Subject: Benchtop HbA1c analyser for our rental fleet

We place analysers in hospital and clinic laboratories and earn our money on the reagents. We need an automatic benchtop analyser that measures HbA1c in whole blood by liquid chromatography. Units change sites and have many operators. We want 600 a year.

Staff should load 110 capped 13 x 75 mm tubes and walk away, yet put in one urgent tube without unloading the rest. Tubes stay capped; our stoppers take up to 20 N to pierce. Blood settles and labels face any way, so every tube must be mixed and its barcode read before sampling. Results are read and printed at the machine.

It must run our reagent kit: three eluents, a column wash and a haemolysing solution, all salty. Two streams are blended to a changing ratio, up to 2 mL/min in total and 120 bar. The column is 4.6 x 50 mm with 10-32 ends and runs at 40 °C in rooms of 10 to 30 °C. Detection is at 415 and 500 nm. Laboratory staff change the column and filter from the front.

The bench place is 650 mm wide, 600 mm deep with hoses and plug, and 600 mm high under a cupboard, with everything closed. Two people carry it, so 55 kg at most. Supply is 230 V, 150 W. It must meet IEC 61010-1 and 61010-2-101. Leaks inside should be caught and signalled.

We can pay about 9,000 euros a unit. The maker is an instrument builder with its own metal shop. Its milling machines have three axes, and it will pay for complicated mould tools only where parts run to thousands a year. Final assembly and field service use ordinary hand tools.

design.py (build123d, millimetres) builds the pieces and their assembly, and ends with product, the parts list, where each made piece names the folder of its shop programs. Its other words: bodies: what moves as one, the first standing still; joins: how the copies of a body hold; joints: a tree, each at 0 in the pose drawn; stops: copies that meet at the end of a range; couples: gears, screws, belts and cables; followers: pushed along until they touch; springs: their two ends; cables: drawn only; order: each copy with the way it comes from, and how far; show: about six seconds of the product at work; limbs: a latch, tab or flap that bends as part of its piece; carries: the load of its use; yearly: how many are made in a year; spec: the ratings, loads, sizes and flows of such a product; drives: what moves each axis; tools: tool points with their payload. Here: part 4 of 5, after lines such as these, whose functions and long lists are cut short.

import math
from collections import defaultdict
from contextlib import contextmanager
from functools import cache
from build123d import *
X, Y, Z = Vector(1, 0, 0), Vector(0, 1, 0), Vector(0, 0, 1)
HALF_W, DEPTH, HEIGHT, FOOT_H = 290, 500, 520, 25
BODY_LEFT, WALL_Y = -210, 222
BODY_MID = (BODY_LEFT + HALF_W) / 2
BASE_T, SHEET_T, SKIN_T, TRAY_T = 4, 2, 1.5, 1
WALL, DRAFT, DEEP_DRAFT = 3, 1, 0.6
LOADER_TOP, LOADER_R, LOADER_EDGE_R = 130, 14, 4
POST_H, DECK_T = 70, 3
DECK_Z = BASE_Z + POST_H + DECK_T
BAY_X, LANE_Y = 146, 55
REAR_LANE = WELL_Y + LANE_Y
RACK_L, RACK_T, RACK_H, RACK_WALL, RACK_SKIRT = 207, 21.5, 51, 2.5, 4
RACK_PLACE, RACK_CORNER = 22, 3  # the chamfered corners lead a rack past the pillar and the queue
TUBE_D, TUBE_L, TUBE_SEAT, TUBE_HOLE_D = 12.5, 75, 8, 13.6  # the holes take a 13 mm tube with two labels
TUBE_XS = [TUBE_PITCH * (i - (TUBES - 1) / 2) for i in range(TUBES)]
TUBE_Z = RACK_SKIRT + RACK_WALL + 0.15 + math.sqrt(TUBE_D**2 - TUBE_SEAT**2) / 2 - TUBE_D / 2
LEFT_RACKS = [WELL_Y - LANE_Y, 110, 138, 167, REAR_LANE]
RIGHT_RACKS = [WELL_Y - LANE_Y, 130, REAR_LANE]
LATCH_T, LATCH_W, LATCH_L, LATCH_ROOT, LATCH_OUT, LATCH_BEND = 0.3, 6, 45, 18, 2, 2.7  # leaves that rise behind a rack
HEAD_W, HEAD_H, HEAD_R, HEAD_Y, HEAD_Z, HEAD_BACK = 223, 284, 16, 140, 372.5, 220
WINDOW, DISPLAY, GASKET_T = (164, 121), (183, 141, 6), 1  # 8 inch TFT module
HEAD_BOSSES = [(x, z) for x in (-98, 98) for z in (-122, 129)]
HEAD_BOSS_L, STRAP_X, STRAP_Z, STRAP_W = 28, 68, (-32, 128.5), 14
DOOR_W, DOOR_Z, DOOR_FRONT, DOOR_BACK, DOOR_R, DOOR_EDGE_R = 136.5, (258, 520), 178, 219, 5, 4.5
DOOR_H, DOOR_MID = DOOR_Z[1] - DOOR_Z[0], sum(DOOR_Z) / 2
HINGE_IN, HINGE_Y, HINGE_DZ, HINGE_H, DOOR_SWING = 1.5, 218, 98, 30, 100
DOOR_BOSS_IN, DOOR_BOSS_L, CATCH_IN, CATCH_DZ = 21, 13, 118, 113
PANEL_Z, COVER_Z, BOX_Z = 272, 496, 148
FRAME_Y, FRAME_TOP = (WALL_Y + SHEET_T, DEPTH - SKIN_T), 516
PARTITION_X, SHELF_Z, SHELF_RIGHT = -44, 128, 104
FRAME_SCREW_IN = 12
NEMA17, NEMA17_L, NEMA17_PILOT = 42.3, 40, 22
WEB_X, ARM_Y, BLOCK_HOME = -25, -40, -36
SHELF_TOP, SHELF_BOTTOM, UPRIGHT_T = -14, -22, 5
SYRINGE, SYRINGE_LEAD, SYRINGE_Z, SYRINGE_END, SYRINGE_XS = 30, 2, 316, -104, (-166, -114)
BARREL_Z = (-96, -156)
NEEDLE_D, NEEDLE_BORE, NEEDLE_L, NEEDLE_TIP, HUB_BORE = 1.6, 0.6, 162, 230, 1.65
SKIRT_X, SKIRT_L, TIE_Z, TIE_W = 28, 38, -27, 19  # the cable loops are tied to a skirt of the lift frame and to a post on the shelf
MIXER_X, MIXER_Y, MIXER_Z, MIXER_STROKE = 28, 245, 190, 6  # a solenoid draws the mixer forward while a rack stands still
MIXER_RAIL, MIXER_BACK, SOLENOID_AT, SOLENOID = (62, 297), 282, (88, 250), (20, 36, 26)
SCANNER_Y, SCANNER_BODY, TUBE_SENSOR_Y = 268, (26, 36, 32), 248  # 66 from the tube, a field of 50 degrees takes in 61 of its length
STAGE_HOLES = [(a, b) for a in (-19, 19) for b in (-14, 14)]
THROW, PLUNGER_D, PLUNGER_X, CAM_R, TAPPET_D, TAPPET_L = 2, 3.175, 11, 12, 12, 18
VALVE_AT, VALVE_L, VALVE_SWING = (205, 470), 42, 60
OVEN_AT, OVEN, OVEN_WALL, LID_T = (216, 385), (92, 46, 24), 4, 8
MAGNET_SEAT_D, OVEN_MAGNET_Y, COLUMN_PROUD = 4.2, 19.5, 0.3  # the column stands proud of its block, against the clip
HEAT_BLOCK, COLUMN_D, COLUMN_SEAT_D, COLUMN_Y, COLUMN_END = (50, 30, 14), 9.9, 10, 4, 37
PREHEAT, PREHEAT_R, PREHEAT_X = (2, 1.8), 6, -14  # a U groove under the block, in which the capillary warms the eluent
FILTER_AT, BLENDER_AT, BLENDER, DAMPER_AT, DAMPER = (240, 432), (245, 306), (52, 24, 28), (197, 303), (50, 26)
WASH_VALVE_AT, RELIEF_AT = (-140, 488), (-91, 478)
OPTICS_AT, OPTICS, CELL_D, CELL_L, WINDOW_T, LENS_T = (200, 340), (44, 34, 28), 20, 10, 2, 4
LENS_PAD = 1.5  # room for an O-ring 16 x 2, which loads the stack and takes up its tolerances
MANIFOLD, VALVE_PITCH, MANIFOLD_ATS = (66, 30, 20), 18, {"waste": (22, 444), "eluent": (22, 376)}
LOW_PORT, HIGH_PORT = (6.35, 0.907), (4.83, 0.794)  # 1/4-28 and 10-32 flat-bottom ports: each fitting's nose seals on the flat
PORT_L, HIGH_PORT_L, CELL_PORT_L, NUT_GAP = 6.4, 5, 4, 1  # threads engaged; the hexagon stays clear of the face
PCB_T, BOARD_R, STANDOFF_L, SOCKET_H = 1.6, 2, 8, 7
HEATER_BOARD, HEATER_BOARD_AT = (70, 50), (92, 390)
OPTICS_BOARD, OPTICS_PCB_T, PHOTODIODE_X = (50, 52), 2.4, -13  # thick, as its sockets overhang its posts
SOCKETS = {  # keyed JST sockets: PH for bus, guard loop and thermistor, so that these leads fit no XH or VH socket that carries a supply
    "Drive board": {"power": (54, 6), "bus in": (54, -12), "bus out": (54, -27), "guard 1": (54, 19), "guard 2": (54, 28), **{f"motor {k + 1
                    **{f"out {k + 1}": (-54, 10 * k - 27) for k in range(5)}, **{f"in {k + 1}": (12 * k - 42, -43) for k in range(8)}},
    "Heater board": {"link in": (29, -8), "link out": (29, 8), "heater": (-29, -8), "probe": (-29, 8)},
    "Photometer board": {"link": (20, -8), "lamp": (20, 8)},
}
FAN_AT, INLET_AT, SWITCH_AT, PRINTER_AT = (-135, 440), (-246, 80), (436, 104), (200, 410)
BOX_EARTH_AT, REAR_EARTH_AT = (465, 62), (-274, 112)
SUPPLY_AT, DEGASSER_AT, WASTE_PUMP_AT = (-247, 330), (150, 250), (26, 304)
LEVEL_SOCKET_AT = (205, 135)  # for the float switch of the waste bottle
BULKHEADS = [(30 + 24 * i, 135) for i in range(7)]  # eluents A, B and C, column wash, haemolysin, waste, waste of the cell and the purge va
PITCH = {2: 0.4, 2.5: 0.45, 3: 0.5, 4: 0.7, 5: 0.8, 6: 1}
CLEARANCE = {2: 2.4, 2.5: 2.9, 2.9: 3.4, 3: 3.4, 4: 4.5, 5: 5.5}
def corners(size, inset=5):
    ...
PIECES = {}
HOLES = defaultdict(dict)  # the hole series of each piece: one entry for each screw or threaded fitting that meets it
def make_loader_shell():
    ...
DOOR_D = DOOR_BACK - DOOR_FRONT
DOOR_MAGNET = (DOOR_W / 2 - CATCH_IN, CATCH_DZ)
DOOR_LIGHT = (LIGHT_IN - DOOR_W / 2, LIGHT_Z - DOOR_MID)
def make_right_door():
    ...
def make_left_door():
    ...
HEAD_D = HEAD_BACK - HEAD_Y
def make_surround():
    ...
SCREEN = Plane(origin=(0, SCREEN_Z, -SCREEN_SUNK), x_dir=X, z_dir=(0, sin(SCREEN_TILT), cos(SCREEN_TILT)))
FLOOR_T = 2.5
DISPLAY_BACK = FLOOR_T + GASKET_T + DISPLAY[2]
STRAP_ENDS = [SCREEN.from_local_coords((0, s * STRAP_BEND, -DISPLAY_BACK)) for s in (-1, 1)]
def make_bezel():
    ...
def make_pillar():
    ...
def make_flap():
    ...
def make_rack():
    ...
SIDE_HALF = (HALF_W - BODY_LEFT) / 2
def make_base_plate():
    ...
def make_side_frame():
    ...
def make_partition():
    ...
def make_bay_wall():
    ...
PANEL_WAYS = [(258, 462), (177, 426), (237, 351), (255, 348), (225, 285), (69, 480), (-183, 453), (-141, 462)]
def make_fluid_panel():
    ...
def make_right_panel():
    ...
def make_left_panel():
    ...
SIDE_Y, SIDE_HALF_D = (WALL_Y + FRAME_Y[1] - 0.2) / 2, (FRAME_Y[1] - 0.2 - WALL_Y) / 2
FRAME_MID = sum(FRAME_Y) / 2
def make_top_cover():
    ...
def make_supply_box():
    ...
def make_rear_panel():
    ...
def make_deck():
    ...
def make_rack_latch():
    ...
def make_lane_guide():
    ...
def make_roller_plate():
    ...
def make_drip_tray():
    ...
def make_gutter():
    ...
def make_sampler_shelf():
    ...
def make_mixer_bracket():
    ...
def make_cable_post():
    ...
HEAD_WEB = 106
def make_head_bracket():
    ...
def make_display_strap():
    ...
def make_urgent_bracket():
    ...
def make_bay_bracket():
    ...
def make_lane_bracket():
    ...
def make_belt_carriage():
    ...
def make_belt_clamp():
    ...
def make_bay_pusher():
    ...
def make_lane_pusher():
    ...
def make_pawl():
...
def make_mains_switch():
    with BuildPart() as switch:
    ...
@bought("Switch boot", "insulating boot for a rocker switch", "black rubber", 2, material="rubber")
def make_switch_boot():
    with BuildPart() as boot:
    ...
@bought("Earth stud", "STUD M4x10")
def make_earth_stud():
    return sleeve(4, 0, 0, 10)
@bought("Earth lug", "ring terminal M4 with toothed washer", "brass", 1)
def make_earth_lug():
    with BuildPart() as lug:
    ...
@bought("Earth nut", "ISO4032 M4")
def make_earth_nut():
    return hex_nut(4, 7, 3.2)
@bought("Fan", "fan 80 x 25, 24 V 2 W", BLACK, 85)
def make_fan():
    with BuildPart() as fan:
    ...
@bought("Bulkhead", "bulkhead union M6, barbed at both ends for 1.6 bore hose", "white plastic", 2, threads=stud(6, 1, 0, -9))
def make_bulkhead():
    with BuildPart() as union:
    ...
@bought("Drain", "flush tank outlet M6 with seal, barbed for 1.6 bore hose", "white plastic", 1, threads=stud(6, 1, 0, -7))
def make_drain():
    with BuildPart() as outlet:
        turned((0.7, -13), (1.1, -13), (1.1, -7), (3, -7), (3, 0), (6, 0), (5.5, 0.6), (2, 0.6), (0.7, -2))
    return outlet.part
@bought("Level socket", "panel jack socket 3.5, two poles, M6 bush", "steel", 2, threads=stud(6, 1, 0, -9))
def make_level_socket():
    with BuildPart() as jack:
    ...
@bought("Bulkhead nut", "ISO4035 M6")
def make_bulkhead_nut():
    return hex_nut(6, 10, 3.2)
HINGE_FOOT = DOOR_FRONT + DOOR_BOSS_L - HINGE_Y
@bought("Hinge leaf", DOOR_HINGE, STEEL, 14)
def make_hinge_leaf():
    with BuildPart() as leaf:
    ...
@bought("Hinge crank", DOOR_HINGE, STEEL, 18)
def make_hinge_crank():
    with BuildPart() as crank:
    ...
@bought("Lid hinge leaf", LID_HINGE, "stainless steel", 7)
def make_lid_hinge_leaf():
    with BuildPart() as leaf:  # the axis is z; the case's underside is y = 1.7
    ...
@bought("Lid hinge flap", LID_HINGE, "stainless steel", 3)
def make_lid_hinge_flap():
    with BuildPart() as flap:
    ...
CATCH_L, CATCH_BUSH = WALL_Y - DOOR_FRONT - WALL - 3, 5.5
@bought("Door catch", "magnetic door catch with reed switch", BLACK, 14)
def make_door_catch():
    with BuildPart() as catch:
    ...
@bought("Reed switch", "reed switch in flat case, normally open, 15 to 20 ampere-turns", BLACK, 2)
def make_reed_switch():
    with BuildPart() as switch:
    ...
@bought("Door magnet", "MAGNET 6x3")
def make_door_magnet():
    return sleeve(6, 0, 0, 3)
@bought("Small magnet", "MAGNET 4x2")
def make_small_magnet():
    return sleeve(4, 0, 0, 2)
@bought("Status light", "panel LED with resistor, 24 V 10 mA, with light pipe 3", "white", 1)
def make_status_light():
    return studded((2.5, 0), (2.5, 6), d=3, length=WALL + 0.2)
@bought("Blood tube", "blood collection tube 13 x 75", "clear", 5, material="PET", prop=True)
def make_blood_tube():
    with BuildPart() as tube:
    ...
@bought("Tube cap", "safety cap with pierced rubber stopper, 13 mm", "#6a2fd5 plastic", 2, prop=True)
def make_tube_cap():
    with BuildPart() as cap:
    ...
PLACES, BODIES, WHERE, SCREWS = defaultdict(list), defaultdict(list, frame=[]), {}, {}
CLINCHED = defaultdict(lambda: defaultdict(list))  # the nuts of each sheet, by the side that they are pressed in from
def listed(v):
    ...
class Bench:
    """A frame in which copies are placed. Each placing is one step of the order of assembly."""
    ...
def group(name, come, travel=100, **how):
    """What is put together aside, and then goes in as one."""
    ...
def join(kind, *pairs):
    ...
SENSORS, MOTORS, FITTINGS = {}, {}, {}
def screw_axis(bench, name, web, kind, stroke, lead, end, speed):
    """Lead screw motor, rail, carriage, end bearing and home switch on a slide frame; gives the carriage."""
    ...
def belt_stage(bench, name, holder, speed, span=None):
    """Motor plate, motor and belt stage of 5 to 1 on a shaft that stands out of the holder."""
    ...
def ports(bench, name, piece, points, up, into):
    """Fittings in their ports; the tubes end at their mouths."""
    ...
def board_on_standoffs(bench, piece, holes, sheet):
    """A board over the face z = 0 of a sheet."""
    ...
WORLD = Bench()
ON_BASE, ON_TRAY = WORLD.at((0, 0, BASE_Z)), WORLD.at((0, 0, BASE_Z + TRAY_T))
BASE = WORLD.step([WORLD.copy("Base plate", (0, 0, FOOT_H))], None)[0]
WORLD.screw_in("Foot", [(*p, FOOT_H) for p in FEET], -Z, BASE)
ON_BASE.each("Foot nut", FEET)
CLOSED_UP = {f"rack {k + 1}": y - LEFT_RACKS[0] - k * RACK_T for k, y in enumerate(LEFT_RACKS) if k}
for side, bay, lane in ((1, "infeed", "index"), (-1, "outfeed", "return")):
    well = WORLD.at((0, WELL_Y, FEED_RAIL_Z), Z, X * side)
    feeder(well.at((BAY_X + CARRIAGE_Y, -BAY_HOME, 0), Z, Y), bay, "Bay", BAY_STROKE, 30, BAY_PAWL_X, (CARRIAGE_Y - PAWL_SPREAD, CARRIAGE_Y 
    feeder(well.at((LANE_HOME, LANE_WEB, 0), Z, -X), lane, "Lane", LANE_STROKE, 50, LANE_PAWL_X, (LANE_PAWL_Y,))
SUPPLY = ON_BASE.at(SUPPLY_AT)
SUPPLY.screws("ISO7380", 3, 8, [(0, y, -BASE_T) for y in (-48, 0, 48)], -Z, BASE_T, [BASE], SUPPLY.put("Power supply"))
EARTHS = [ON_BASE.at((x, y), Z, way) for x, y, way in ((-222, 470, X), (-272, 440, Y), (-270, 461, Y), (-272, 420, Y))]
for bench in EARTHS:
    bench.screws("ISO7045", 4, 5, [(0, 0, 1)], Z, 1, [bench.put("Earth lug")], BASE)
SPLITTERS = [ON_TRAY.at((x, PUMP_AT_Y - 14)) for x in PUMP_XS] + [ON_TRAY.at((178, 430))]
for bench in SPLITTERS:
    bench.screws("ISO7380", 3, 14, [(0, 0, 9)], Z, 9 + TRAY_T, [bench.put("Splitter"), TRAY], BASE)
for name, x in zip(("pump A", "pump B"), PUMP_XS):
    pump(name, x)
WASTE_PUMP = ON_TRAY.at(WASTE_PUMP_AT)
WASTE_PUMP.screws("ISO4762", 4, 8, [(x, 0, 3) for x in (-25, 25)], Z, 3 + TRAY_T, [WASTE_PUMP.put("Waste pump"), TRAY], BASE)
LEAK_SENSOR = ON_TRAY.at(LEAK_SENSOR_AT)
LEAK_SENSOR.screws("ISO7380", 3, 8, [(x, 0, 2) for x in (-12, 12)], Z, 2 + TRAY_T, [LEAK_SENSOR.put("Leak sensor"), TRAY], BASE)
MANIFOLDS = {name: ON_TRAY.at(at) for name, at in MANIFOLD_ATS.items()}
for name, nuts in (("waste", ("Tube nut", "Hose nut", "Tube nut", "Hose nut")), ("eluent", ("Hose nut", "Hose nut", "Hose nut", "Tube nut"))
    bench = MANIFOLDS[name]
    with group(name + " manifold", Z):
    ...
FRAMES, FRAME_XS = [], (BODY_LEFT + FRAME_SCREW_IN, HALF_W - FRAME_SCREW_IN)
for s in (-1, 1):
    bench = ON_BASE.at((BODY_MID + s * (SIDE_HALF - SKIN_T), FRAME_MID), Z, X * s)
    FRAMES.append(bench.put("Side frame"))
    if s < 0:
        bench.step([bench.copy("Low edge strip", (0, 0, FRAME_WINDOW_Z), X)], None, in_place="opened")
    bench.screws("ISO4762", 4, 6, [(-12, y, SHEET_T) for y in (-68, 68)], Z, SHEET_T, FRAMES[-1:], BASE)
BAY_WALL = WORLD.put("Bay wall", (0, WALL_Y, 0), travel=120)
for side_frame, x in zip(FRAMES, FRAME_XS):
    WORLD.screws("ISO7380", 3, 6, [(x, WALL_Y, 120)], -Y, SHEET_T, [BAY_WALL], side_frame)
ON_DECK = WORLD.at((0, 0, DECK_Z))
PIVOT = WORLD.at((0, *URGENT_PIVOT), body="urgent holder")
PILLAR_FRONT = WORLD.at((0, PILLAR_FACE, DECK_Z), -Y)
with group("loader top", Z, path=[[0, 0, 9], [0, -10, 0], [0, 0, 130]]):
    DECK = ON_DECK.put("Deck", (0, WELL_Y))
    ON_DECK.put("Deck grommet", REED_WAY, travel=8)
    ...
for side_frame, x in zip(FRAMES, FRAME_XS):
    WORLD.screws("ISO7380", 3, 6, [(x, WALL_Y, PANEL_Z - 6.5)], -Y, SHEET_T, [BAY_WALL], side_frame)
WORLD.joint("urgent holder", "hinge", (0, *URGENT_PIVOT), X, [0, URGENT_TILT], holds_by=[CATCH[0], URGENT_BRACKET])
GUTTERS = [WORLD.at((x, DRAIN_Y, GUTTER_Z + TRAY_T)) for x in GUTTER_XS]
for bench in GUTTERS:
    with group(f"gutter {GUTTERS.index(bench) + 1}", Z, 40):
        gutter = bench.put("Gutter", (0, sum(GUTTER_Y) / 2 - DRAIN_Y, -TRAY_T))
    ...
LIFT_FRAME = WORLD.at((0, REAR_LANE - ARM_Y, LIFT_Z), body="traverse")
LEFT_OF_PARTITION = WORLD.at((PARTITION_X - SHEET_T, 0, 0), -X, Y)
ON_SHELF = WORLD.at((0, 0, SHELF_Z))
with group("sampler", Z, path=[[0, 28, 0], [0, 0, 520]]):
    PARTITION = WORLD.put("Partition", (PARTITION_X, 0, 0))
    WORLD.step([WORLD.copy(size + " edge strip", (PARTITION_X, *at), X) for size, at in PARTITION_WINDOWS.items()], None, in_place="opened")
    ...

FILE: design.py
ON_BASE.screws("ISO7380", 4, 8, [(PARTITION_X - 12, y, -BASE_T) for y in (266, 355, 445)], -Z, BASE_T, [BASE], PARTITION)

# Fluid panel: syringes behind the left door; valve, filter, oven and purge valve behind the right one
FRONT, BEHIND = WORLD.at((0, WALL_Y, 0), -Y, X), WORLD.at((0, FRAME_Y[0], 0), Y, -X)
SYRINGE_VALVES = []

with group("fluid panel", -Y, 150):
    PANEL = WORLD.put("Fluid panel", (0, WALL_Y, 0))
    HEATER_FACE = board_on_standoffs(BEHIND.at((-HEATER_BOARD_AT[0], HEATER_BOARD_AT[1])), "Heater board", BOARD_HOLES["Heater board"], PANEL)
    CATCHES = [FRONT.at((BODY_MID + s * (SIDE_HALF - CATCH_IN), DOOR_MID + CATCH_DZ)) for s in (-1, 1)]
    FRONT.each("Grommet", [(*p, 0) for p in PANEL_WAYS], travel=8)
    for bench in CATCHES:
        bench.hole(PANEL, Vector(), -Z, CATCH_BUSH + 0.3, SHEET_T)
        bench.screws("ISO7380", 3, 8, [(0, y, -SHEET_T) for y in (-6.5, 6.5)], -Z, SHEET_T, [PANEL], bench.put("Door catch"))
    for size, head, x in zip(("Diluent", "Sample"), ("Syringe valve", "Syringe tee"), SYRINGE_XS):
        name, bench = size.lower() + " syringe", WORLD.at((x, FRAME_Y[0] + 25, SYRINGE_Z), -Z, -X)
        with group(name, Y, 60):
            web = bench.put("Syringe frame")
            arm, carriage = screw_axis(bench, name, web, "Syringe", SYRINGE, SYRINGE_LEAD, SYRINGE_END, 20)
        bench.screws("ISO7380", 3, 6, [(-16, -25 - SHEET_T, z) for z in (-26, -80)], -Y, SHEET_T, [PANEL], web)
        line = bench.at((0, ARM_Y, 0))
        line.step([line.copy(size + " barrel"), line.copy(size + " plunger", body=name)], -Z, 120)
        arm.set_screw(carriage, (0, ARM_Y - 2.98, SHELF_BOTTOM + 4), -Y, 4.02)
        SYRINGE_VALVES.append(line.at((0, 0, BARREL_Z[1]), -Z, -X))
        valve = line.step([SYRINGE_VALVES[-1].copy(head)], None, path=[[0, 0, PORT_L + 0.6], [0, -30, 0]])[0]
        SYRINGE_VALVES[-1].tap(valve, Vector(), Z, *LOW_PORT, PORT_L)
        SYRINGE_VALVES[-1].screws("ISO7380", 3, 8, [(x, 13 + SHEET_T, 7) for x in (-7.5, 7.5)], Y, SHEET_T, [PANEL], valve)
    WASH_VALVE, RELIEF = BEHIND.at((-WASH_VALVE_AT[0], WASH_VALVE_AT[1]), Z, Y), BEHIND.at((-RELIEF_AT[0], RELIEF_AT[1]))
    for bench, piece, y in ((WASH_VALVE, "Wash valve", 7.5), (RELIEF, "Relief valve", 6)):
        bench.screws("ISO7380", 3, 8, [(0, s * y, -SHEET_T) for s in (-1, 1)], -Z, SHEET_T, [PANEL], bench.put(piece))
    DAMPER_FACE = FRONT.at(DAMPER_AT)
    DAMPER_FACE.screws("ISO7380", 4, 10, [(x, -10, -SHEET_T) for x in (-12, 12)], -Z, SHEET_T, [PANEL], DAMPER_FACE.put("Pulse damper"))
    FILTER = FRONT.at(FILTER_AT)
    FILTER.screws("ISO7380", 3, 6, [(0, y, 2) for y in (-12, 12)], Z, 2, [FILTER.put("Filter")], PANEL)
    OVEN_FACE = FRONT.at(OVEN_AT)
    HEAT = OVEN_FACE.at((0, 0, OVEN_WALL))
    with group("oven", -Y, 50):
        case = OVEN_FACE.put("Oven case")
        join("glue", (OVEN_FACE.put("Small magnet", (0, OVEN_MAGNET_Y, OVEN[2] - 2), travel=6), case))
        with group("oven block", -Y, 30):
            heat = HEAT.put("Oven block")
            for piece, at in (("Heater", HEATER_AT), ("Thermistor", PROBE_AT)):  # set in thermal cement
                join("glue", (HEAT.put(piece, (-HEAT_BLOCK[0] / 2, *at), X, come=-X), heat))
            HEAT.put("Column", (0, COLUMN_Y, COLUMN_Z), X, come=Z, travel=15)
            clip = HEAT.put("Column clip", (15, -8, HEAT_BLOCK[2]), travel=10)
            HEAT.screws("ISO7380", 3, 5, [(15, -8, HEAT_BLOCK[2] + 0.5)], Z, 0.5, [clip], heat)
        lid_face, knuckle = OVEN_FACE.at((0, 0, OVEN[2]), body="oven lid"), OVEN_FACE.at((0, -OVEN[1] / 2 - 1.7, OVEN[2] + LID_T + 1.7), -X, Z)
        with group("oven lid", -Y, 40):
            lid = lid_face.put("Oven lid")
            join("glue", (lid_face.put("Small magnet", (0, OVEN_MAGNET_Y, 0), come=-Z, travel=6), lid))
            leaf, flap = knuckle.step([knuckle.copy("Lid hinge leaf"), knuckle.copy("Lid hinge flap", body="oven lid")], -Y, 30)
            lid_face.screws("ISO7380", 3, 8, [(x, -14, LID_T + 1) for x in (-10, 10)], Z, 1, [flap], lid)
        for x in (-13, 13):
            OVEN_FACE.tap(case, Vector(x, -OVEN[1] / 2, 14), Y, 3, PITCH[3], 7)
        OVEN_FACE.screws("ISO7380", 3, 8, [(x, -OVEN[1] / 2 - 1, 14) for x in (-13, 13)], -Y, 1, [leaf], case)
    OVEN_FACE.screws("ISO7380", 3, 12, [(x, 11.5, -SHEET_T) for x in (-18, 18)], -Z, SHEET_T + OVEN_WALL, [PANEL, case], heat)
    knuckle.joint("oven lid", "hinge", (0, 0, 0), -Z, [0, 100], holds_by="hand", after={"right door": DOOR_SWING})
    BLEND = BEHIND.at((-BLENDER_AT[0], BLENDER_AT[1]), Z, Y)
    with group("gradient block", Y, 40):
        blender = BLEND.put("Gradient block")
        ports(BLEND, "gradient in", "Capillary nut", [(x, BLENDER[1] / 2, BLENDER[2] / 2) for x in BLENDER_INLETS], Y, blender)
        ports(BLEND, "gradient out", "Static mixer", [(0, -BLENDER[1] / 2, BLENDER[2] / 2)], -Y, blender)
        for s in (-1, 1):
            BLEND.screw_in("High pressure plug", [(s * BLENDER[0] / 2, 0, BLENDER[2] / 2)], X * s, blender)
        ports(BLEND, "pressure", "Pressure sensor", [(0, 0, BLENDER[2])], Z, blender)
    BLEND.screws("ISO7380", 3, 8, [(x, -7, -SHEET_T) for x in (-15, 15)], -Z, SHEET_T, [PANEL], blender)
    BLEND.screw_in("Purge valve", [(0, 0, 0)], -Z, blender)
    PHOTOMETER = BEHIND.at((-OPTICS_AT[0], OPTICS_AT[1], OPTICS[2] / 2))
    with group("photometer", Y, 50):
        optics = PHOTOMETER.put("Optical block")
        beam = PHOTOMETER.at((CELL_X, 0, 0), X, -Z)
        join("glue", (PHOTOMETER.put("Photometer LED", (-OPTICS[0] / 2, 0, 0), -X, travel=12), optics))
        for piece, z in (("Lens", -STACK / 2), ("Window", LENS_T - STACK / 2), ("Cell seal", 0.6 - CELL_L / 2), ("Flow cell", 0),
                         ("Cell seal", CELL_L / 2 - 0.6), ("Window", CELL_L / 2), ("Lens", CELL_L / 2 + WINDOW_T)):
            beam.put(piece, (0, 0, z))
        beam.put("Lens pad", (0, 0, (STACK + LENS_PAD) / 2))
        for name, up in (("cell in", -Y), ("cell out", Y)):  # it fills from below
            ports(beam, name, "Cell nut", [up * CELL_D / 2], up, "Flow cell-1")
        end = PHOTOMETER.at((OPTICS[0] / 2, 0, 0), X, -Z)
        cap = end.put("Optics cap")
        for y in (-13, 13):
            end.hole(cap, Vector(0, y, 0), Z, CLEARANCE[3], SHEET_T)
            end.tap(optics, Vector(0, y, 0), -Z, 3, PITCH[3], 6)
        spacers = end.each("Board spacer", [(0, y, SHEET_T) for y in (-13, 13)])
        PHOTOMETER_FACE = end.at((PHOTODIODE_X, 0, SHEET_T + 10), -Z, -X)
        PHOTOMETER_FACE.put("Photometer board", (0, 0, -OPTICS_PCB_T), come=-Z)
        for post, p in zip(spacers, BOARD_HOLES["Photometer board"]):
            PHOTOMETER_FACE.screws("ISO7045", 3, 6, [(*p, -OPTICS_PCB_T)], -Z, OPTICS_PCB_T, into=post)
    PHOTOMETER.screws("ISO7380", 3, 8, [(x, y, -OPTICS[2] / 2 - SHEET_T) for x, y in ((-14, -12), (-2, 12))], -Z, SHEET_T, [PANEL], optics)
    VALVE = BEHIND.at((-VALVE_AT[0], VALVE_AT[1]))
    with group("injection valve", Y, 50):
        stator, _ = VALVE.step([VALVE.copy("Valve stator"), VALVE.copy("Valve rotor", body="injection valve")], Z)
        belt_stage(VALVE.at((0, 0, VALVE_L + SHEET_T)), "injection valve", stator, 300, [0, VALVE_SWING])
    VALVE.screws("ISO7380", 3, 8, [(*p, -SHEET_T) for p in STAGE_HOLES], -Z, SHEET_T, [PANEL], stator)
for side_frame, x in zip(FRAMES, FRAME_XS):
    FRONT.screws("ISO7380", 4, 6, [(x, DOOR_MID, 0)], Z, SHEET_T, [PANEL], side_frame)
FRONT.screws("ISO7380", 4, 6, [(PARTITION_X - 12, z, 0) for z in (395, 500)], Z, SHEET_T, [PANEL], PARTITION)

# Screen head
BEZEL_FACE = WORLD.at((BODY_MID, HEAD_Y, HEAD_Z), -Y)
GLASS = Bench(BEZEL_FACE.place * SCREEN.location)
HEAD_MID = HEAD_Z + (HEAD_BOSSES[0][1] + HEAD_BOSSES[1][1]) / 2
HEAD_SIDES = [WORLD.at((BODY_MID + s * HEAD_WEB, WALL_Y, HEAD_MID), Z * s, X * s) for s in (-1, 1)]
with group("screen head", -Y, 130):
    bezel = BEZEL_FACE.put("Bezel")
    BEZEL_FACE.put("Surround", (0, 0, -HEAD_D), come=-Z)
    gasket = GLASS.put("Display gasket", (0, 0, -FLOOR_T), come=-Z)
    join("glue", (gasket, bezel), (GLASS.put("Display", (0, 0, -FLOOR_T - GASKET_T), come=-Z), gasket))
    for x in (-STRAP_X, STRAP_X):
        strap = BEZEL_FACE.put("Display strap", (x, 0, 0), come=-Z)
        BEZEL_FACE.screws("TAPPING", 2.9, 9.5, [(x, z, end.Z - SHEET_T) for z, end in zip(STRAP_Z, STRAP_ENDS)], -Z, SHEET_T, [strap])
    brackets = []
    for bench, s in zip(HEAD_SIDES, (-1, 1)):
        brackets.append(bench.put("Head bracket", come=Y, travel=70))
        BEZEL_FACE.screws("TAPPING", 2.9, 13, [(x, z, -HEAD_BOSS_L - SHEET_T) for x, z in HEAD_BOSSES if x * s > 0], -Z, SHEET_T, brackets[-1:])
for bench, bracket in zip(HEAD_SIDES, brackets):
    bench.screws("ISO7380", 3, 6, [(14, -SHEET_T, z) for z in (-66, 66)], -Y, SHEET_T, [bracket], PANEL)

# Doors
DOORS = {}
for s, side_frame, name in ((-1, FRAMES[0], "left door"), (1, FRAMES[1], "right door")):
    inside = DOORS[name] = WORLD.at((BODY_MID + s * (SIDE_HALF - DOOR_W / 2), DOOR_BACK, DOOR_MID), -Y, body=name)
    hinges = [WORLD.at((BODY_MID + s * (SIDE_HALF - HINGE_IN), HINGE_Y, DOOR_MID + z), Z * s, X * s) for z in (-HINGE_DZ, HINGE_DZ)]
    with group(name, -Y, 60):
        door, leaves = inside.put(name.capitalize()), []
        join("glue", (inside.put("Door magnet", (s * DOOR_MAGNET[0], DOOR_MAGNET[1], DOOR_D - WALL - 3), come=-Z, travel=8), door))
        if s < 0:
            join("glue", (inside.put("Status light", (*DOOR_LIGHT, DOOR_D - WALL), -Z, travel=8), door))
            DOOR_CLIP = inside.at((-36, -50, DOOR_D - WALL), -Z)
            join("glue", (DOOR_CLIP.put("Cable clip", travel=8), door))
        for bench in hinges:
            leaf, crank = bench.step([bench.copy("Hinge leaf"), bench.copy("Hinge crank", body=name)], Y)
            bench.at(body=name).screws("TAPPING", 2.9, 9.5, [(HINGE_IN - DOOR_BOSS_IN, HINGE_FOOT + 1.5, z) for z in (-8, 8)], Y, 1.5, [crank])
            leaves.append(leaf)
    for bench, leaf in zip(hinges, leaves):
        bench.screws("ISO7380", 3, 8, [(HINGE_IN - FRAME_SCREW_IN, WALL_Y - HINGE_Y + 2 * SHEET_T, z) for z in (-8, 8)], Y, 2 * SHEET_T, [PANEL, side_frame], leaf)
    hinges[0].joint(name, "hinge", (0, 0, 0), Z, [0, DOOR_SWING], holds_by="hand")

# Outer panels


def earth_stud(bench, sheet):
    """A stud with its lug and nut on the inner face z = 0 of a painted panel, which is masked there."""
    bench.hole(sheet, Vector(), -Z, 4, SKIN_T)
    join("press", (bench.put("Earth stud", (0, 0, -SKIN_T), come=-Z, travel=12), sheet))
    bench.put("Earth lug", travel=10)
    bench.put("Earth nut", (0, 0, 1), travel=10)
    return bench


REAR = WORLD.at((0, DEPTH, 0), Y, -X)
with group("rear panel", Y, 80):
    rear = WORLD.put("Rear panel", (0, FRAME_Y[1], 0))
    FAN = REAR.at((-FAN_AT[0], FAN_AT[1], -SKIN_T), -Z)
    FAN.screws("ISO7045", 4, 10, [(*p, -SKIN_T) for p in corners((80, 80), 4.25)], -Z, SKIN_T, [rear], FAN.put("Fan"))
    INLET = REAR.at((-INLET_AT[0], INLET_AT[1]))
    INLET.screws("TAPPING", 2.9, 6.5, [(0, y, 2.5) for y in (-20, 20)], Z, 2.5, [INLET.put("Mains inlet")])
    for y in (-20, 20):
        INLET.hole(rear, Vector(0, y, 0), -Z, 2.2, SKIN_T)
    REAR_EARTH = earth_stud(WORLD.at((REAR_EARTH_AT[0], FRAME_Y[1], REAR_EARTH_AT[1]), -Y, X), rear)
    DEGASSER = WORLD.at((DEGASSER_AT[0], FRAME_Y[1], DEGASSER_AT[1]), -Y, X)
    DEGASSER.screws("ISO7045", 4, 10, [(*p, -SKIN_T) for p in corners((100, 70), 10)], -Z, SKIN_T, [rear], DEGASSER.put("Degasser"))
    for x, z in (*BULKHEADS, LEVEL_SOCKET_AT):
        REAR.hole(rear, Vector(-x, z, 0), -Z, 6.4, SKIN_T)
    REAR.each("Bulkhead", [(-x, z, 0) for x, z in BULKHEADS])
    REAR.put("Level socket", (-LEVEL_SOCKET_AT[0], LEVEL_SOCKET_AT[1], 0), travel=20)
    REAR.each("Bulkhead nut", [(-x, z, -SKIN_T) for x, z in (*BULKHEADS, LEVEL_SOCKET_AT)], -Z)
for post, x in (*zip(FRAMES, FRAME_XS), (PARTITION, PARTITION_X + 9)):
    REAR.screws("ISO7045", 4, 6, [(-x, z, 0) for z in (160, 330, 470)], Z, SKIN_T, [rear], post)
REAR.screws("ISO7045", 4, 6, [(-x, FOOT_H + 16, 0) for x in (-260, -90, 80, 250)], Z, SKIN_T, [rear], BASE)
BOX = WORLD.at((-HALF_W, SIDE_Y, LOADER_TOP))
with group("supply box", -X, 100):
    box = BOX.put("Supply box")
    SWITCH = WORLD.at((-HALF_W, *SWITCH_AT), -X, Y)
    join("snap", (SWITCH.put("Mains switch"), box))
    join("press", (SWITCH.put("Switch boot", come=-Z, travel=18), "Mains switch-1"))
    BOX_EARTH = earth_stud(WORLD.at((SKIN_T - HALF_W, *BOX_EARTH_AT), X, -Y), box)
BOX.screws("ISO7380", 3, 6, [(0, y, FOOT_H + 16 - LOADER_TOP) for y in (-100, 100)], -X, SKIN_T, [box], BASE)
BOX.screws("ISO7380", 3, 6, [(HALF_W + BODY_LEFT, FRAME_MID - SIDE_Y + y, 10.5) for y in (-115, 115)], -X, SKIN_T, [box], FRAMES[0])
SIDES = [WORLD.at((BODY_MID + s * (SIDE_HALF - SKIN_T), SIDE_Y, 0), Z, X * s) for s in (-1, 1)]
for bench, side_frame, piece, low in zip(SIDES, FRAMES, ("Left panel", "Right panel"), ((115, 165), (85, 46))):
    spots = [(s * y, z) for s in (-1, 1) for y, z in (low, (115, 325), (115, COVER_Z - 16))]
    bench.screws("ISO7380", 3, 6, [(SKIN_T, bench.own((0, FRAME_MID, 0)).Y + y, z) for y, z in spots], X, SKIN_T, [bench.put(piece, come=X)], side_frame)
with group("top cover", Z, 70):
    cover = WORLD.put("Top cover", (BODY_MID, SIDE_Y, HEIGHT))
    PRINTER = WORLD.at((*PRINTER_AT, HEIGHT - SKIN_T))
    PRINTER.screws("ISO7380", 3, 6, [(x, y, SKIN_T) for x in (-44, 44) for y in (-22, 22)], Z, SKIN_T, [cover], PRINTER.put("Printer", come=-Z))
for bench, side_frame in zip(SIDES, FRAMES):
    bench.screws("ISO7380", 3, 6, [(SKIN_T, bench.own((0, FRAME_MID, 0)).Y + y, COVER_Z + 9) for y in (-100, 100)], X, SKIN_T, [cover], side_frame)

# Racks and tubes: each with the way that it has before it, the racks that make room for it, and the latches that it presses into the deck
LIMBS, PRESSED = [], defaultdict(dict)
for leaf, rack in zip(LEAVES, ("rack 7", "rack 7", "rack 6", "rack 1")):
    bench, name, root = Bench(WHERE[leaf]), leaf + " tongue", 2 - LATCH_L
    LIMBS.append({"name": name, "of": leaf, "box": [[root, -LATCH_W, -DECK_T - 1], [1, LATCH_W, LATCH_OUT + 1]],
                  "at": bench.point(root, 0, 0.05 - DECK_T), "axis": bench.way(Y), "range": [0, LATCH_BEND]})
    PRESSED[rack][name] = LATCH_BEND
FED_IN = {"rack 7": REAR_LANE - RIGHT_RACKS[1] - RACK_T, "rack 8": REAR_LANE - RIGHT_RACKS[0] - 2 * RACK_T}
RACKS = [("rack 1", -BAY_X, LEFT_RACKS[0], X, 2 * BAY_X, {"rack 8": RACK_PLACE})] + \
        [(name, -BAY_X, LEFT_RACKS[k + 1], -Y, travel, dict(list(CLOSED_UP.items())[:k])) for k, (name, travel) in enumerate(CLOSED_UP.items())] + \
        [("rack 6", BAY_X, REAR_LANE, -X, 2 * BAY_X, CLOSED_UP), ("rack 7", BAY_X, RIGHT_RACKS[1], Y, FED_IN["rack 7"], {}),
         ("rack 8", BAY_X, RIGHT_RACKS[0], Y, FED_IN["rack 8"], {"rack 7": FED_IN["rack 7"], **PRESSED["rack 7"]})]
for name, x, y, way, travel, after in RACKS:
    bench = WORLD.at((x, y, DECK_Z), body=name)
    with group(name, Z, path=[[0, 0, 3], [0, -90, 0], [0, 0, 40]] if way == -X else [[0, 0, 40]]):
        rack = bench.put("Rack")
        tubes = bench.each("Blood tube", [(x, 0, TUBE_Z) for x in TUBE_XS], travel=60)
        join("rests", *[(tube, rack) for tube in tubes])
        join("press", *zip(bench.each("Tube cap", [(x, 0, TUBE_Z + TUBE_L) for x in TUBE_XS]), tubes))
    WORLD.joint(name, "slide", (x, y, DECK_Z), way, [0, travel], lifts_off=True, after={**after, **PRESSED[name]})


def with_nuts(steps):
    """A sheet gets its clinch nuts before it goes in."""
    for step in steps:
        sheet = step.get("put", [None])[0]
        nuts = [{"put": copies, "from": list(way), "travel": 3} for way, copies in CLINCHED.get(sheet, {}).items()]
        if "group" in step:
            yield {**step, "steps": list(with_nuts(step["steps"]))}
        elif nuts and "from" in step:
            yield from ({"group": sheet + " with nuts", "steps": [{"put": [sheet]}, *nuts]}, {**step, "put": [f"@{sheet} with nuts"]})
        else:
            yield from (step, *nuts)

for name, holes in HOLES.items():
    tapped = [{"male": False, "d": h["d"], "pitch": h["pitch"], "from": list(h["at"]), "to": listed(Vector(h["at"]) + Vector(h["along"]) * h["depth"])}
              for h in holes.values() if h["pitch"]]
    if tapped and "bought" in PIECES[name]:
        PIECES[name]["threads"] = PIECES[name].get("threads", []) + tapped


# ---------------------------------------------------------------- cables and tubes

CABLES, BEND = [], 4.2  # a corner takes so many diameters of each side
FAN_OUT, SOCKET_PITCH, GUARD_PITCH = 1.8, 2.5, 2  # loose cores spread to the pins of JST XH and PH sockets
MOTOR_LEAD, SIGNAL, POWER = (3.5, "black rubber"), (2.5, "grey plastic"), (4, "black rubber")  # sheathed, with several cores
PAIR, THIN = (2.5, "red plastic", "black plastic"), (2, "red plastic", "black plastic")  # the width of the bundle, and each loose core
TRIPLE = (3, "red plastic", "white plastic", "black plastic")
LINK = (1, "black plastic")
LIVE, NEUTRAL, EARTH = (2, "brown plastic"), (2, "blue plastic"), (2, "green plastic")
HOSE, TUBING, CAPILLARY = (3, "white plastic"), (1.6, "white plastic"), (1.6, "stainless steel")  # bores 1.6, 0.8 and 0.25; the sample loop's is 0.5
LOOPS = {"switch": (7, 1.8), "motor": (3, 1.8), "needle": (-2, 1.8), "wash": (-7, 0.85), "drain": (-7, 2.7)}  # their places in the two ties


def end(bench, at, out):
    return bench.body, bench.point(at), bench.way(out)


def socket(bench, key, board="Drive board"):
    return end(bench, (*SOCKETS[board][key], SOCKET_H - 2), Z)


def contact_socket(bench, key):
    """The sense and ground pins of an input, for a plain contact."""
    return socket(bench.at((SOCKET_PITCH / 2, 0, 0)), key)


def guard_pin(bench, k):
    """The two ends of a board's guard loop."""
    return socket(bench.at((0, (k - 1.5) * GUARD_PITCH, 0)), f"guard {k}")


def motor_end(name, side=NEMA17, length=NEMA17_L):
    return end(MOTORS[name], (0, side / 2 + 5, 5 - length), Y)


def switch_end(name, side=1):
    return end(SENSORS[name], (0, 6 * side, 6), Y * side)


def feed_switch_end(name):
    return end(SENSORS[name], (-3, 4.25, 6), -X)


def coil_end(manifold, k):
    return end(MANIFOLDS[manifold], (VALVE_PITCH * (k - 1), 0, MANIFOLD[2] + 36), Z)


def computer_end(k):
    return end(COMPUTER_FACE, (-39, 8.4 * k - 21, 9), Z)


def terminal(k):
    return end(SUPPLY, (7, 79, 17 + 10.5 * k), Y)


def bulkhead(k):
    return end(REAR, (-BULKHEADS[k][0], BULKHEADS[k][1], -15), -Z)


def degasser_port(k):
    return end(DEGASSER, Vector(DEGASSER_PORTS[k]) - Y * 8, -Y)


def branch(k, side):
    return end(SPLITTERS[k], (side * PLUNGER_X, -10 if side else 12, 5), -Y if side else Y)


def valve_port(k):
    return end(VALVE, (*VALVE_PORTS[k], -19), -Z)


def nozzle(k, side):
    return end(SYRINGE_VALVES[k], (6 * side, 21, 18), Y)


def clip(at, out, body="frame"):
    """Where a loop of slack begins or ends."""
    return end(Bench(body=body), at, out)


def wash_nozzle(k):
    return end(WASH_VALVE, (WASH_NOZZLES[k], 0, 38), Z)


def relief_nozzle(k):
    return end(RELIEF, (RELIEF_NOZZLES[k], 0, 32), Z)


def damper_port(k):
    return end(DAMPER_FACE, DAMPER_PORTS[k], Y)


def over_tray(x, y):
    """The open end of a hose that runs into the drip tray."""
    return end(ON_TRAY, (x, y, 1), Z)


def tied(name, moving=False):
    """Under the tie on the post, or on the lift frame; the loop hangs between the two."""
    along, off = LOOPS[name]
    bench = TIES[moving]
    return clip(Vector(bench.point(along, 0, off)) - Z * 5, Z, bench.body)


def cable(kind, *runs):
    """Runs of (start, way, finish), with a loop of slack between two. The way goes square: x-70 is on to x = -70, x alone is on to the finish's x, and x32,y209 is one slanted leg."""
    through = []
    for (body, start, first), way, (_, finish, last) in runs:
        points = [Vector(start)]
        for move in way.split():
            to = {"xyz".index(word[0]): word[1:] for word in move.split(",")}
            points.append(Vector([float(to[k] or finish[k]) if k in to else c for k, c in enumerate(points[-1])]))
        points.append(Vector(finish))
        through.append([body, start, first])
        for k in range(1, len(points) - 1):
            before, after = points[k] - points[k - 1], points[k + 1] - points[k]
            cut = min(BEND * kind[0], before.length / (1 if k == 1 else 2) - 0.3, after.length / (1 if k == len(points) - 2 else 2) - 0.3)
            through += [[body, listed(points[k] + leg.normalized() * s * cut), listed(leg.normalized())] for leg, s in ((before, -1), (after, 1))]
        through.append([body, finish, listed(-Vector(last))])
    cores = kind[1:]
    d = round(kind[0] / (1 + 1.4 * (len(cores) - 1)), 1)
    for k, colour in enumerate(cores):
        side, ends = k - (len(cores) - 1) / 2, (0, len(through) - 1)
        shifts = [[side * (FAN_OUT * (1 - abs(c)) if i in ends else d) for c in way] for i, (_, _, way) in enumerate(through)]
        CABLES.append({"d": d, "finish": colour, "through": [[body, listed(Vector(at) + Vector(by)), way] for (body, at, way), by in zip(through, shifts)]})


def lead(kind, start, finish, way):
    cable(kind, (start, way, finish))


# Supply rails
#   230 V 0.7 A: inlet with its fuses and filter, switch in the live core, power supply; earth to the base, the supply, the supply box and the rear panel, each on a stud of its own
#   24 V 6.5 A from the power supply: three drive boards (4 A fuse each) and the computer, which feeds the printer and the heater board (1.5 A fuse)
#   5 V 1 A on each drive board for its switches and sensors; 5 V from the computer for display and scanner; 3.3 V on every board for its logic
# Each motor (1.2 A a coil, the mixer 0.67 A) has a TMC2226 (2 A), and each valve, pump, solenoid, fan and light a MOSFET (2 A), on the socket named below.
# No axis has a brake: the motors' detent torque and the screws hold them. The mains switch cuts all drives.
# The switches of the left door and the urgent holder lie in the enable line of the needle's and syringes' drivers; on the other two boards a link closes that line.
# The harness is tied to the frame along its way; only the ties of the moving loops are drawn
lead(LIVE, end(INLET, (8, 8, -34), -Z), end(SWITCH, (2.5, 0, -17.1), -Z), "y z126 x-234 z")
lead(LIVE, end(SWITCH, (-2.5, 0, -17.1), -Z), terminal(6), "x-261 y402 z84 y423 x z")
lead(NEUTRAL, end(INLET, (-8, 8, -34), -Z), terminal(5), "y444 z120 x-261 z y420 x")
lead(EARTH, end(INLET, (0, -8, -34), -Z), end(EARTHS[0], (0, -14, 2.5), -Y), "y447 x z")
lead(EARTH, end(EARTHS[1], (0, -14, 2.5), -Y), terminal(4), "x-249 z x-270 y420 x")
lead(EARTH, end(EARTHS[2], (0, -14, 2.5), -Y), end(BOX_EARTH, (0, -14, 2.5), -Y), "x-246 y489 x z87 y")
lead(EARTH, end(EARTHS[3], (0, -14, 2.5), -Y), end(REAR_EARTH, (0, -14, 2.5), -Y), "x-249 z63 x y")
lead(POWER, terminal(0), socket(LOADER_BOARD, "power"), "y462 z84 y423 x-201 z y")
lead(POWER, terminal(1), socket(PUMP_BOARD, "power"), "y429 x-282 z93 x-198 z y")
lead(POWER, terminal(2), socket(SAMPLER_BOARD, "power"), "y450 x-282 z102 x-246 y492 x-180 z y")
lead(POWER, terminal(3), computer_end(5), "y426 x-201 y462 z y")

# Computer: bus, display, scanner, printer
lead(SIGNAL, computer_end(4), socket(SAMPLER_BOARD, "bus in"), "x-78 y363 z y")
lead(SIGNAL, socket(SAMPLER_BOARD, "bus out"), socket(PUMP_BOARD, "bus in"), "x-72 y357 z y")
lead(SIGNAL, socket(PUMP_BOARD, "bus out"), socket(LOADER_BOARD, "bus in"), "x-78 y363 z y")
lead(POWER, computer_end(0), ("frame", GLASS.point(29, 57, -DISPLAY_BACK), listed(Y)), "x-84 z480 x")
lead(SIGNAL, computer_end(3), end(SCANNER, (0, SCANNER_BODY[1] / 2, 13), Y), "x-78 y438 z168 x z")
lead(POWER, computer_end(1), end(PRINTER, (-38, 0, -24), -X), "x-90 z y372 x-33 y")
lead(MOTOR_LEAD, computer_end(2), socket(HEATER_FACE, "link in", "Heater board"), "x-96 z495 y306 x y273 z")
lead(SIGNAL, socket(HEATER_FACE, "link out", "Heater board"), socket(PHOTOMETER_FACE, "link", "Photometer board"), "y x195 z")
lead(THIN, end(HEAT, (-HEAT_BLOCK[0] / 2 - 1, *HEATER_AT), -X), socket(HEATER_FACE, "heater", "Heater board"), "x183 y267 z402 x z")
lead(THIN, end(HEAT, (-HEAT_BLOCK[0] / 2 - 1, *PROBE_AT), -X), socket(HEATER_FACE, "probe", "Heater board"), "x182 y249 z420 x z")
lead(TRIPLE, socket(PHOTOMETER_FACE, "lamp", "Photometer board"), end(PHOTOMETER, (-OPTICS[0] / 2 - 3, 0, 0), -X), "x189 z375 y x240 z")

# Loader board: the four rack drives, the four rack sensors, the waste valves and the waste pump
lead(MOTOR_LEAD, socket(LOADER_BOARD, "motor 1"), motor_end("outfeed"), "x y")
lead(MOTOR_LEAD, socket(LOADER_BOARD, "motor 2"), motor_end("return"), "x-201 z93 y114 x z60 y69 z93 y")
lead(MOTOR_LEAD, socket(LOADER_BOARD, "motor 3"), motor_end("index"), "x-75 z102 y228 x y")
lead(MOTOR_LEAD, socket(LOADER_BOARD, "motor 4"), motor_end("infeed"), "x-93 z92 y210 z44 x y171 z96 y")
lead(TRIPLE, socket(LOADER_BOARD, "in 1"), feed_switch_end("outfeed"), "x-78 z141 x y270 z")
lead(TRIPLE, socket(LOADER_BOARD, "in 2"), feed_switch_end("return"), "x-153 z42 y x-276 z")
lead(TRIPLE, socket(LOADER_BOARD, "in 3"), feed_switch_end("index"), "x-75 z141 y228 z x234 y255 x267 y")
lead(TRIPLE, socket(LOADER_BOARD, "in 4"), feed_switch_end("infeed"), "x-78 z33 x-105 y60 x y18 z")
lead(TRIPLE, socket(LOADER_BOARD, "in 5"), RACK_EYES[0], "x-78 y306 x-192 z84 y x")
lead(TRIPLE, socket(LOADER_BOARD, "in 6"), RACK_EYES[1], "x-81 z84 x-228 y x")
lead(TRIPLE, socket(LOADER_BOARD, "in 7"), RACK_EYES[2], "x-75 z258 y390 x-105 z93 y189 x240 y z63 x")
lead(TRIPLE, socket(LOADER_BOARD, "in 8"), RACK_EYES[3], "x-90 y309 z108 x-51 y225 x z66 y")
lead(PAIR, socket(LOADER_BOARD, "out 1"), coil_end("waste", 0), "x-84 y420 x y")
lead(PAIR, socket(LOADER_BOARD, "out 2"), coil_end("waste", 1), "x-84 y420 x y")
lead(PAIR, socket(LOADER_BOARD, "out 3"), coil_end("waste", 2), "x-84 y420 x y")
lead(PAIR, socket(LOADER_BOARD, "out 4"), end(WASTE_PUMP, (0, 0, 68), Z), "x-84 y x-60 z90 x3 z114 x")
lead(LINK, guard_pin(LOADER_BOARD, 1), guard_pin(LOADER_BOARD, 2), "x-66 z")

# Pump board: pumps, injection valve, mixer with its solenoid, pressure, right door, tube, leak and waste level, eluent valves and degasser
cable(MOTOR_LEAD, (socket(PUMP_BOARD, "motor 1"), "x-90 y420 x-51 z x36 y267 x", clip((MIXER_X + 42, 285, MIXER_Z + 27), -Y)),
      (clip((MIXER_X, 285, MIXER_Z + 27), -Y, "mixer slide"), "", motor_end("mixer", 28, 32)))
lead(MOTOR_LEAD, socket(PUMP_BOARD, "motor 2"), motor_end("injection valve"), "x-87 z477 x-39 y z513 x")
lead(MOTOR_LEAD, socket(PUMP_BOARD, "motor 3"), motor_end("pump B"), "x-84 z219 y x")
lead(MOTOR_LEAD, socket(PUMP_BOARD, "motor 4"), motor_end("pump A"), "x-90 z192 y z225 x")
lead(TRIPLE, socket(PUMP_BOARD, "in 1"), switch_end("injection valve"), "x-93 y324 z477 x-39 z516 y x")
lead(TRIPLE, socket(PUMP_BOARD, "in 2"), switch_end("pump B"), "x-75 z285 y357 z186 y420 x y")
lead(TRIPLE, socket(PUMP_BOARD, "in 3"), switch_end("pump A"), "x-84 y366 z225 y426 x y")
lead(TRIPLE, socket(PUMP_BOARD, "in 4"), FITTINGS["pressure"][0], "x-75 z456 y297 z486 x z")
lead(THIN, contact_socket(PUMP_BOARD, "in 5"), end(CATCHES[1], (0, 0, -SHEET_T - 1), -Z), "x-69 y390 z477 x-39 z y351 x")
lead(TRIPLE, socket(PUMP_BOARD, "in 6"), TUBE_EYE, "x-72 z285 y228 x-33 z114 y x")
lead(TRIPLE, socket(PUMP_BOARD, "in 7"), end(LEAK_SENSOR, (0, -7, 6), -Y), "x-72 z312 y390 z60 x60 z x")
lead(THIN, contact_socket(PUMP_BOARD, "in 8"), end(REAR, (-LEVEL_SOCKET_AT[0], LEVEL_SOCKET_AT[1], -15), -Z), "x-72 z357 y462 z174 x z")
lead(PAIR, socket(PUMP_BOARD, "out 1"), coil_end("eluent", 0), "x-78 y336 z75 x z99 y")
lead(PAIR, socket(PUMP_BOARD, "out 2"), coil_end("eluent", 1), "x-81 z75 y x-6 z99 x")
lead(PAIR, socket(PUMP_BOARD, "out 3"), coil_end("eluent", 2), "x-72 y228 z177 x-39 y420 x y")
lead(PAIR, socket(PUMP_BOARD, "out 4"), end(DEGASSER, (0, 35, 30), Y), "x-81 y315 z228 y432 x z297 y")
lead(PAIR, socket(PUMP_BOARD, "out 5"), end(PULL, (0, 0, SOLENOID[2]), Z), "x-72 y z102 x111 z165 x")
lead(LINK, guard_pin(PUMP_BOARD, 1), guard_pin(PUMP_BOARD, 2), "x-66 z")

# Sampler board: needle, syringes and their valves, the guard switches of the left door and the urgent holder, fan and light
lead(MOTOR_LEAD, socket(SAMPLER_BOARD, "motor 1"), motor_end("diluent syringe"), "x-132 z x")
lead(MOTOR_LEAD, socket(SAMPLER_BOARD, "motor 2"), motor_end("sample syringe"), "x-81 z y351 x")
cable(MOTOR_LEAD, (socket(SAMPLER_BOARD, "motor 3"), "x-78 z492 y312 x y", tied("motor")),
      (tied("motor", True), "z y285 x", motor_end("lift")))
lead(MOTOR_LEAD, socket(SAMPLER_BOARD, "motor 4"), motor_end("traverse"), "x-114 y x")
lead(TRIPLE, socket(SAMPLER_BOARD, "in 1"), switch_end("diluent syringe"), "x z")
lead(TRIPLE, socket(SAMPLER_BOARD, "in 2"), switch_end("sample syringe"), "x z")
cable(TRIPLE, (socket(SAMPLER_BOARD, "in 3"), "x-75 z483 x33 y x", tied("switch")),
      (tied("switch", True), "z427 y286 z x", switch_end("lift")))
lead(TRIPLE, socket(SAMPLER_BOARD, "in 4"), switch_end("traverse", -1), "x-75 z480 y x")
lead(THIN, socket(SAMPLER_BOARD, "guard 1"), end(CATCHES[0], (0, 0, -SHEET_T - 1), -Z), "x-111 y267 z x")
lead(THIN, socket(SAMPLER_BOARD, "guard 2"), end(REED, (3, -10, 6), -Y), "x-93 y327 z90 y132 x z")
lead(PAIR, socket(SAMPLER_BOARD, "out 1"), end(SYRINGE_VALVES[0], (12, 0, 12), X), "x-141 z462 y z")
lead(PAIR, socket(SAMPLER_BOARD, "out 2"), end(WASH_VALVE, (0, -12, 20), -Y), "x-165 y z")
lead(PAIR, socket(SAMPLER_BOARD, "out 3"), end(FAN, (-40, 24, 12), -X), "x-99 y414 z441 x-72 z y")
cable(THIN, (socket(SAMPLER_BOARD, "out 4"), "x z453 y", clip((-183, 210, 440), Z)),
      (end(DOOR_CLIP, (0, -5, CLIP_EYE), Y), "z321 x z", end(DOORS["left door"], (*DOOR_LIGHT, DOOR_D - WALL - 6), -Z)))

# Eluents: each through a degasser channel of its own; A goes straight to its pump, and B, C or the column wash is chosen just before the other
lead(HOSE, bulkhead(0), degasser_port(6), "y444 z189 x y")
lead(HOSE, bulkhead(1), degasser_port(0), "y450 x y")
lead(HOSE, bulkhead(2), degasser_port(2), "y450 z192 x y")
lead(HOSE, bulkhead(3), degasser_port(4), "y450 z186 x y")
lead(HOSE, degasser_port(7), branch(0, 0), "z186 x241 z x")
lead(HOSE, degasser_port(1), FITTINGS["eluent valve 1"][0], "z96 y339 x z")
lead(HOSE, degasser_port(3), FITTINGS["eluent valve 2"][0], "z99 y336 x z")
lead(HOSE, degasser_port(5), FITTINGS["eluent valve 3"][0], "z111 y333 x z")
lead(TUBING, FITTINGS["eluent common"][0], branch(1, 0), "x87 y393 z51 x z")
lead(TUBING, branch(0, -1), FITTINGS["pump A in"][0], "y")
lead(TUBING, branch(0, 1), FITTINGS["pump A in"][1], "y")
lead(TUBING, branch(1, -1), FITTINGS["pump B in"][0], "y")
lead(TUBING, branch(1, 1), FITTINGS["pump B in"][1], "y")

# High pressure: pumps, gradient block with its mixer, pulse damper, injection valve with its loop, filter, preheater, column and flow cell; the purge valve drains to the same waste
lead(CAPILLARY, FITTINGS["pump A out"][1], FITTINGS["gradient in"][0], "z x273 y")
lead(CAPILLARY, FITTINGS["pump A out"][0], FITTINGS["gradient in"][1], "z x273 y")
lead(CAPILLARY, FITTINGS["pump B out"][1], FITTINGS["gradient in"][2], "z x273 y")
lead(CAPILLARY, FITTINGS["pump B out"][0], FITTINGS["gradient in"][3], "z x273 y")
lead(CAPILLARY, FITTINGS["gradient out"][0], damper_port(1), "x201 y255 z351 x237 y x")
lead(CAPILLARY, damper_port(0), valve_port(0), "z360 x168 y189 z x")
lead(CAPILLARY, valve_port(2), valve_port(5), "y190 z500 x238 z444 x z")
lead(CAPILLARY, valve_port(1), end(FILTER, (-17, 0, 10), -X), "y192 x180 z y")
GROOVE = [HEAT.point(PREHEAT_X - PREHEAT_R, y, PREHEAT[1] / 2) for y in PREHEAT_YS]  # the capillary is set in thermal cement there
lead(CAPILLARY, end(FILTER, (17, 0, 10), X), end(HEAT, (COLUMN_END, COLUMN_Y, COLUMN_Z), X),
     f"x273 y195 z{GROOVE[0][2]} y{GROOVE[0][1]} x{GROOVE[0][0]} z{GROOVE[1][2]} x267 y195 z y")
lead(CAPILLARY, end(HEAT, (-COLUMN_END, COLUMN_Y, COLUMN_Z), -X), FITTINGS["cell in"][0], "x168 z348 y192 x255 y258 x z306 y")
lead(TUBING, FITTINGS["cell out"][0], branch(2, -1), "z372 x y411 z")
lead(TUBING, end(BLEND, (0, 0, -22), -Z), branch(2, 1), "y192 x225 z285 y411 x z")
lead(HOSE, branch(2, 0), bulkhead(6), "y459 x147 z x")

# Sample: the large syringe fills with haemolysin, and sends it past the relief valve to the collar, or past the small one to the needle. Blood stays in the needle.
lead(HOSE, bulkhead(4), nozzle(0, -1), "y372 x75 z x")
lead(TUBING, nozzle(0, 1), relief_nozzle(2), "y264 z507 x z")
lead(TUBING, relief_nozzle(0), wash_nozzle(1), "y270 z507 x-117 z x")
lead(TUBING, relief_nozzle(1), over_tray(-12, 477), "y339 z255 y z39 x")
lead(TUBING, wash_nozzle(0), nozzle(1, -1), "y270 z507 x z")
cable(TUBING, (nozzle(1, 1), "y x45 z426 x", tied("needle")),
      (tied("needle", True), "z426 y", clip((SKIRT_X + 1.8, REAR_LANE, 440), -Z, "traverse")),
      (clip((0, REAR_LANE, NEEDLE_TIP + NEEDLE_L + 12), -Z, "lift"), "", clip((0, REAR_LANE, NEEDLE_TIP + NEEDLE_L), Z, "lift")))
cable(TUBING, (wash_nozzle(2), "y270 x-120 y z477 x", tied("wash")),
      (tied("wash", True), "z416 x32,y209 z243 x-30 z y", FITTINGS["collar"][0]))

# Waste: the waste pump empties the cup through the injection valve, and so fills the loop; it drains wash well and collar too. The gutters run into the tray.
lead(TUBING, FITTINGS["cup"][0], valve_port(4), "z111 x z x258 y195 x")
lead(TUBING, valve_port(3), FITTINGS["waste valve 1"][0], "y192 z426 x177 y z102 x y405 z")
lead(HOSE, FITTINGS["wash well"][0], FITTINGS["waste valve 2"][0], "z66 x51 y408 x z")
cable(TUBING, (FITTINGS["waste valve 3"][0], "y393 x z393 y321 z426 y", tied("drain")),
      (tied("drain", True), "z412 x32,y213 z243 x-30 z y", FITTINGS["collar"][1]))
lead(HOSE, FITTINGS["waste common"][0], end(WASTE_PUMP, (9, 24, 22), Y), "x75 z81 y342 z x")
lead(HOSE, end(WASTE_PUMP, (-9, 24, 22), Y), bulkhead(5), "y357 x84 y471 x z")
lead(HOSE, end(GUTTERS[0], (0, 0, -13), -Z), over_tray(-18, 336), "z57 y x")
lead(HOSE, end(GUTTERS[1], (0, 0, -13), -Z), over_tray(252, 456), "z108 x y")

if __name__ == "__main__":
    assembly = Compound(children=[
        *[place * make_loader_shell() for place in PLACES["Loader shell"]],  # Loader shell
        *[place * make_right_door() for place in PLACES["Right door"]],  # Right door
        *[place * make_left_door() for place in PLACES["Left door"]],  # Left door
        *[place * make_surround() for place in PLACES["Surround"]],  # Surround
        *[place * make_bezel() for place in PLACES["Bezel"]],  # Bezel
        *[place * make_pillar() for place in PLACES["Pillar"]],  # Pillar
        *[place * make_flap() for place in PLACES["Flap"]],  # Flap
        *[place * make_rack() for place in PLACES["Rack"]],  # Rack
        *[place * make_base_plate() for place in PLACES["Base plate"]],  # Base plate
        *[place * make_side_frame() for place in PLACES["Side frame"]],  # Side frame
        *[place * make_partition() for place in PLACES["Partition"]],  # Partition
        *[place * make_bay_wall() for place in PLACES["Bay wall"]],  # Bay wall
        *[place * make_fluid_panel() for place in PLACES["Fluid panel"]],  # Fluid panel
        *[place * make_right_panel() for place in PLACES["Right panel"]],  # Right panel
        *[place * make_left_panel() for place in PLACES["Left panel"]],  # Left panel
        *[place * make_top_cover() for place in PLACES["Top cover"]],  # Top cover
        *[place * make_supply_box() for place in PLACES["Supply box"]],  # Supply box
        *[place * make_rear_panel() for place in PLACES["Rear panel"]],  # Rear panel
        *[place * make_deck() for place in PLACES["Deck"]],  # Deck
        *[place * make_rack_latch() for place in PLACES["Rack latch"]],  # Rack latch
        *[place * make_lane_guide() for place in PLACES["Lane guide"]],  # Lane guide
        *[place * make_roller_plate() for place in PLACES["Roller plate"]],  # Roller plate
        *[place * make_drip_tray() for place in PLACES["Drip tray"]],  # Drip tray
        *[place * make_gutter() for place in PLACES["Gutter"]],  # Gutter
        *[place * make_sampler_shelf() for place in PLACES["Sampler shelf"]],  # Sampler shelf
        *[place * make_mixer_bracket() for place in PLACES["Mixer bracket"]],  # Mixer bracket
        *[place * make_cable_post() for place in PLACES["Cable post"]],  # Cable post
        *[place * make_head_bracket() for place in PLACES["Head bracket"]],  # Head bracket
        *[place * make_display_strap() for place in PLACES["Display strap"]],  # Display strap
        *[place * make_urgent_bracket() for place in PLACES["Urgent bracket"]],  # Urgent bracket
        *[place * make_bay_bracket() for place in PLACES["Bay bracket"]],  # Bay bracket
        *[place * make_lane_bracket() for place in PLACES["Lane bracket"]],  # Lane bracket
        *[place * make_belt_carriage() for place in PLACES["Belt carriage"]],  # Belt carriage
        *[place * make_belt_clamp() for place in PLACES["Belt clamp"]],  # Belt clamp
        *[place * make_bay_pusher() for place in PLACES["Bay pusher"]],  # Bay pusher
        *[place * make_lane_pusher() for place in PLACES["Lane pusher"]],  # Lane pusher
        *[place * make_pawl() for place in PLACES["Pawl"]],  # Pawl
        *[place * make_lift_frame() for place in PLACES["Lift frame"]],  # Lift frame
        *[place * make_syringe_frame() for place in PLACES["Syringe frame"]],  # Syringe frame
        *[place * make_screw_carriage() for place in PLACES["Screw carriage"]],  # Screw carriage
        *[place * make_needle() for place in PLACES["Needle"]],  # Needle
        *[place * make_needle_hub() for place in PLACES["Needle hub"]],  # Needle hub
        *[place * make_wash_collar() for place in PLACES["Wash collar"]],  # Wash collar
        *[place * make_dilution_cup() for place in PLACES["Dilution cup"]],  # Dilution cup
        *[place * make_mixer_wheel() for place in PLACES["Mixer wheel"]],  # Mixer wheel
        *[place * make_urgent_holder() for place in PLACES["Urgent holder"]],  # Urgent holder
        *[place * make_motor_plate() for place in PLACES["Motor plate"]],  # Motor plate
        *[place * make_pump_body() for place in PLACES["Pump body"]],  # Pump body
        *[place * make_pump_head() for place in PLACES["Pump head"]],  # Pump head
        *[place * make_cam_shaft() for place in PLACES["Cam shaft"]],  # Cam shaft
        *[place * make_eccentric() for place in PLACES["Eccentric"]],  # Eccentric
        *[place * make_tappet() for place in PLACES["Tappet"]],  # Tappet
        *[place * make_seal_gland() for place in PLACES["Seal gland"]],  # Seal gland
        *[place * make_plunger_spring() for place in PLACES["Plunger spring"]],  # Plunger spring
        *[place * make_gradient_block() for place in PLACES["Gradient block"]],  # Gradient block
        *[place * make_manifold() for place in PLACES["Manifold"]],  # Manifold
        *[place * make_oven_case() for place in PLACES["Oven case"]],  # Oven case
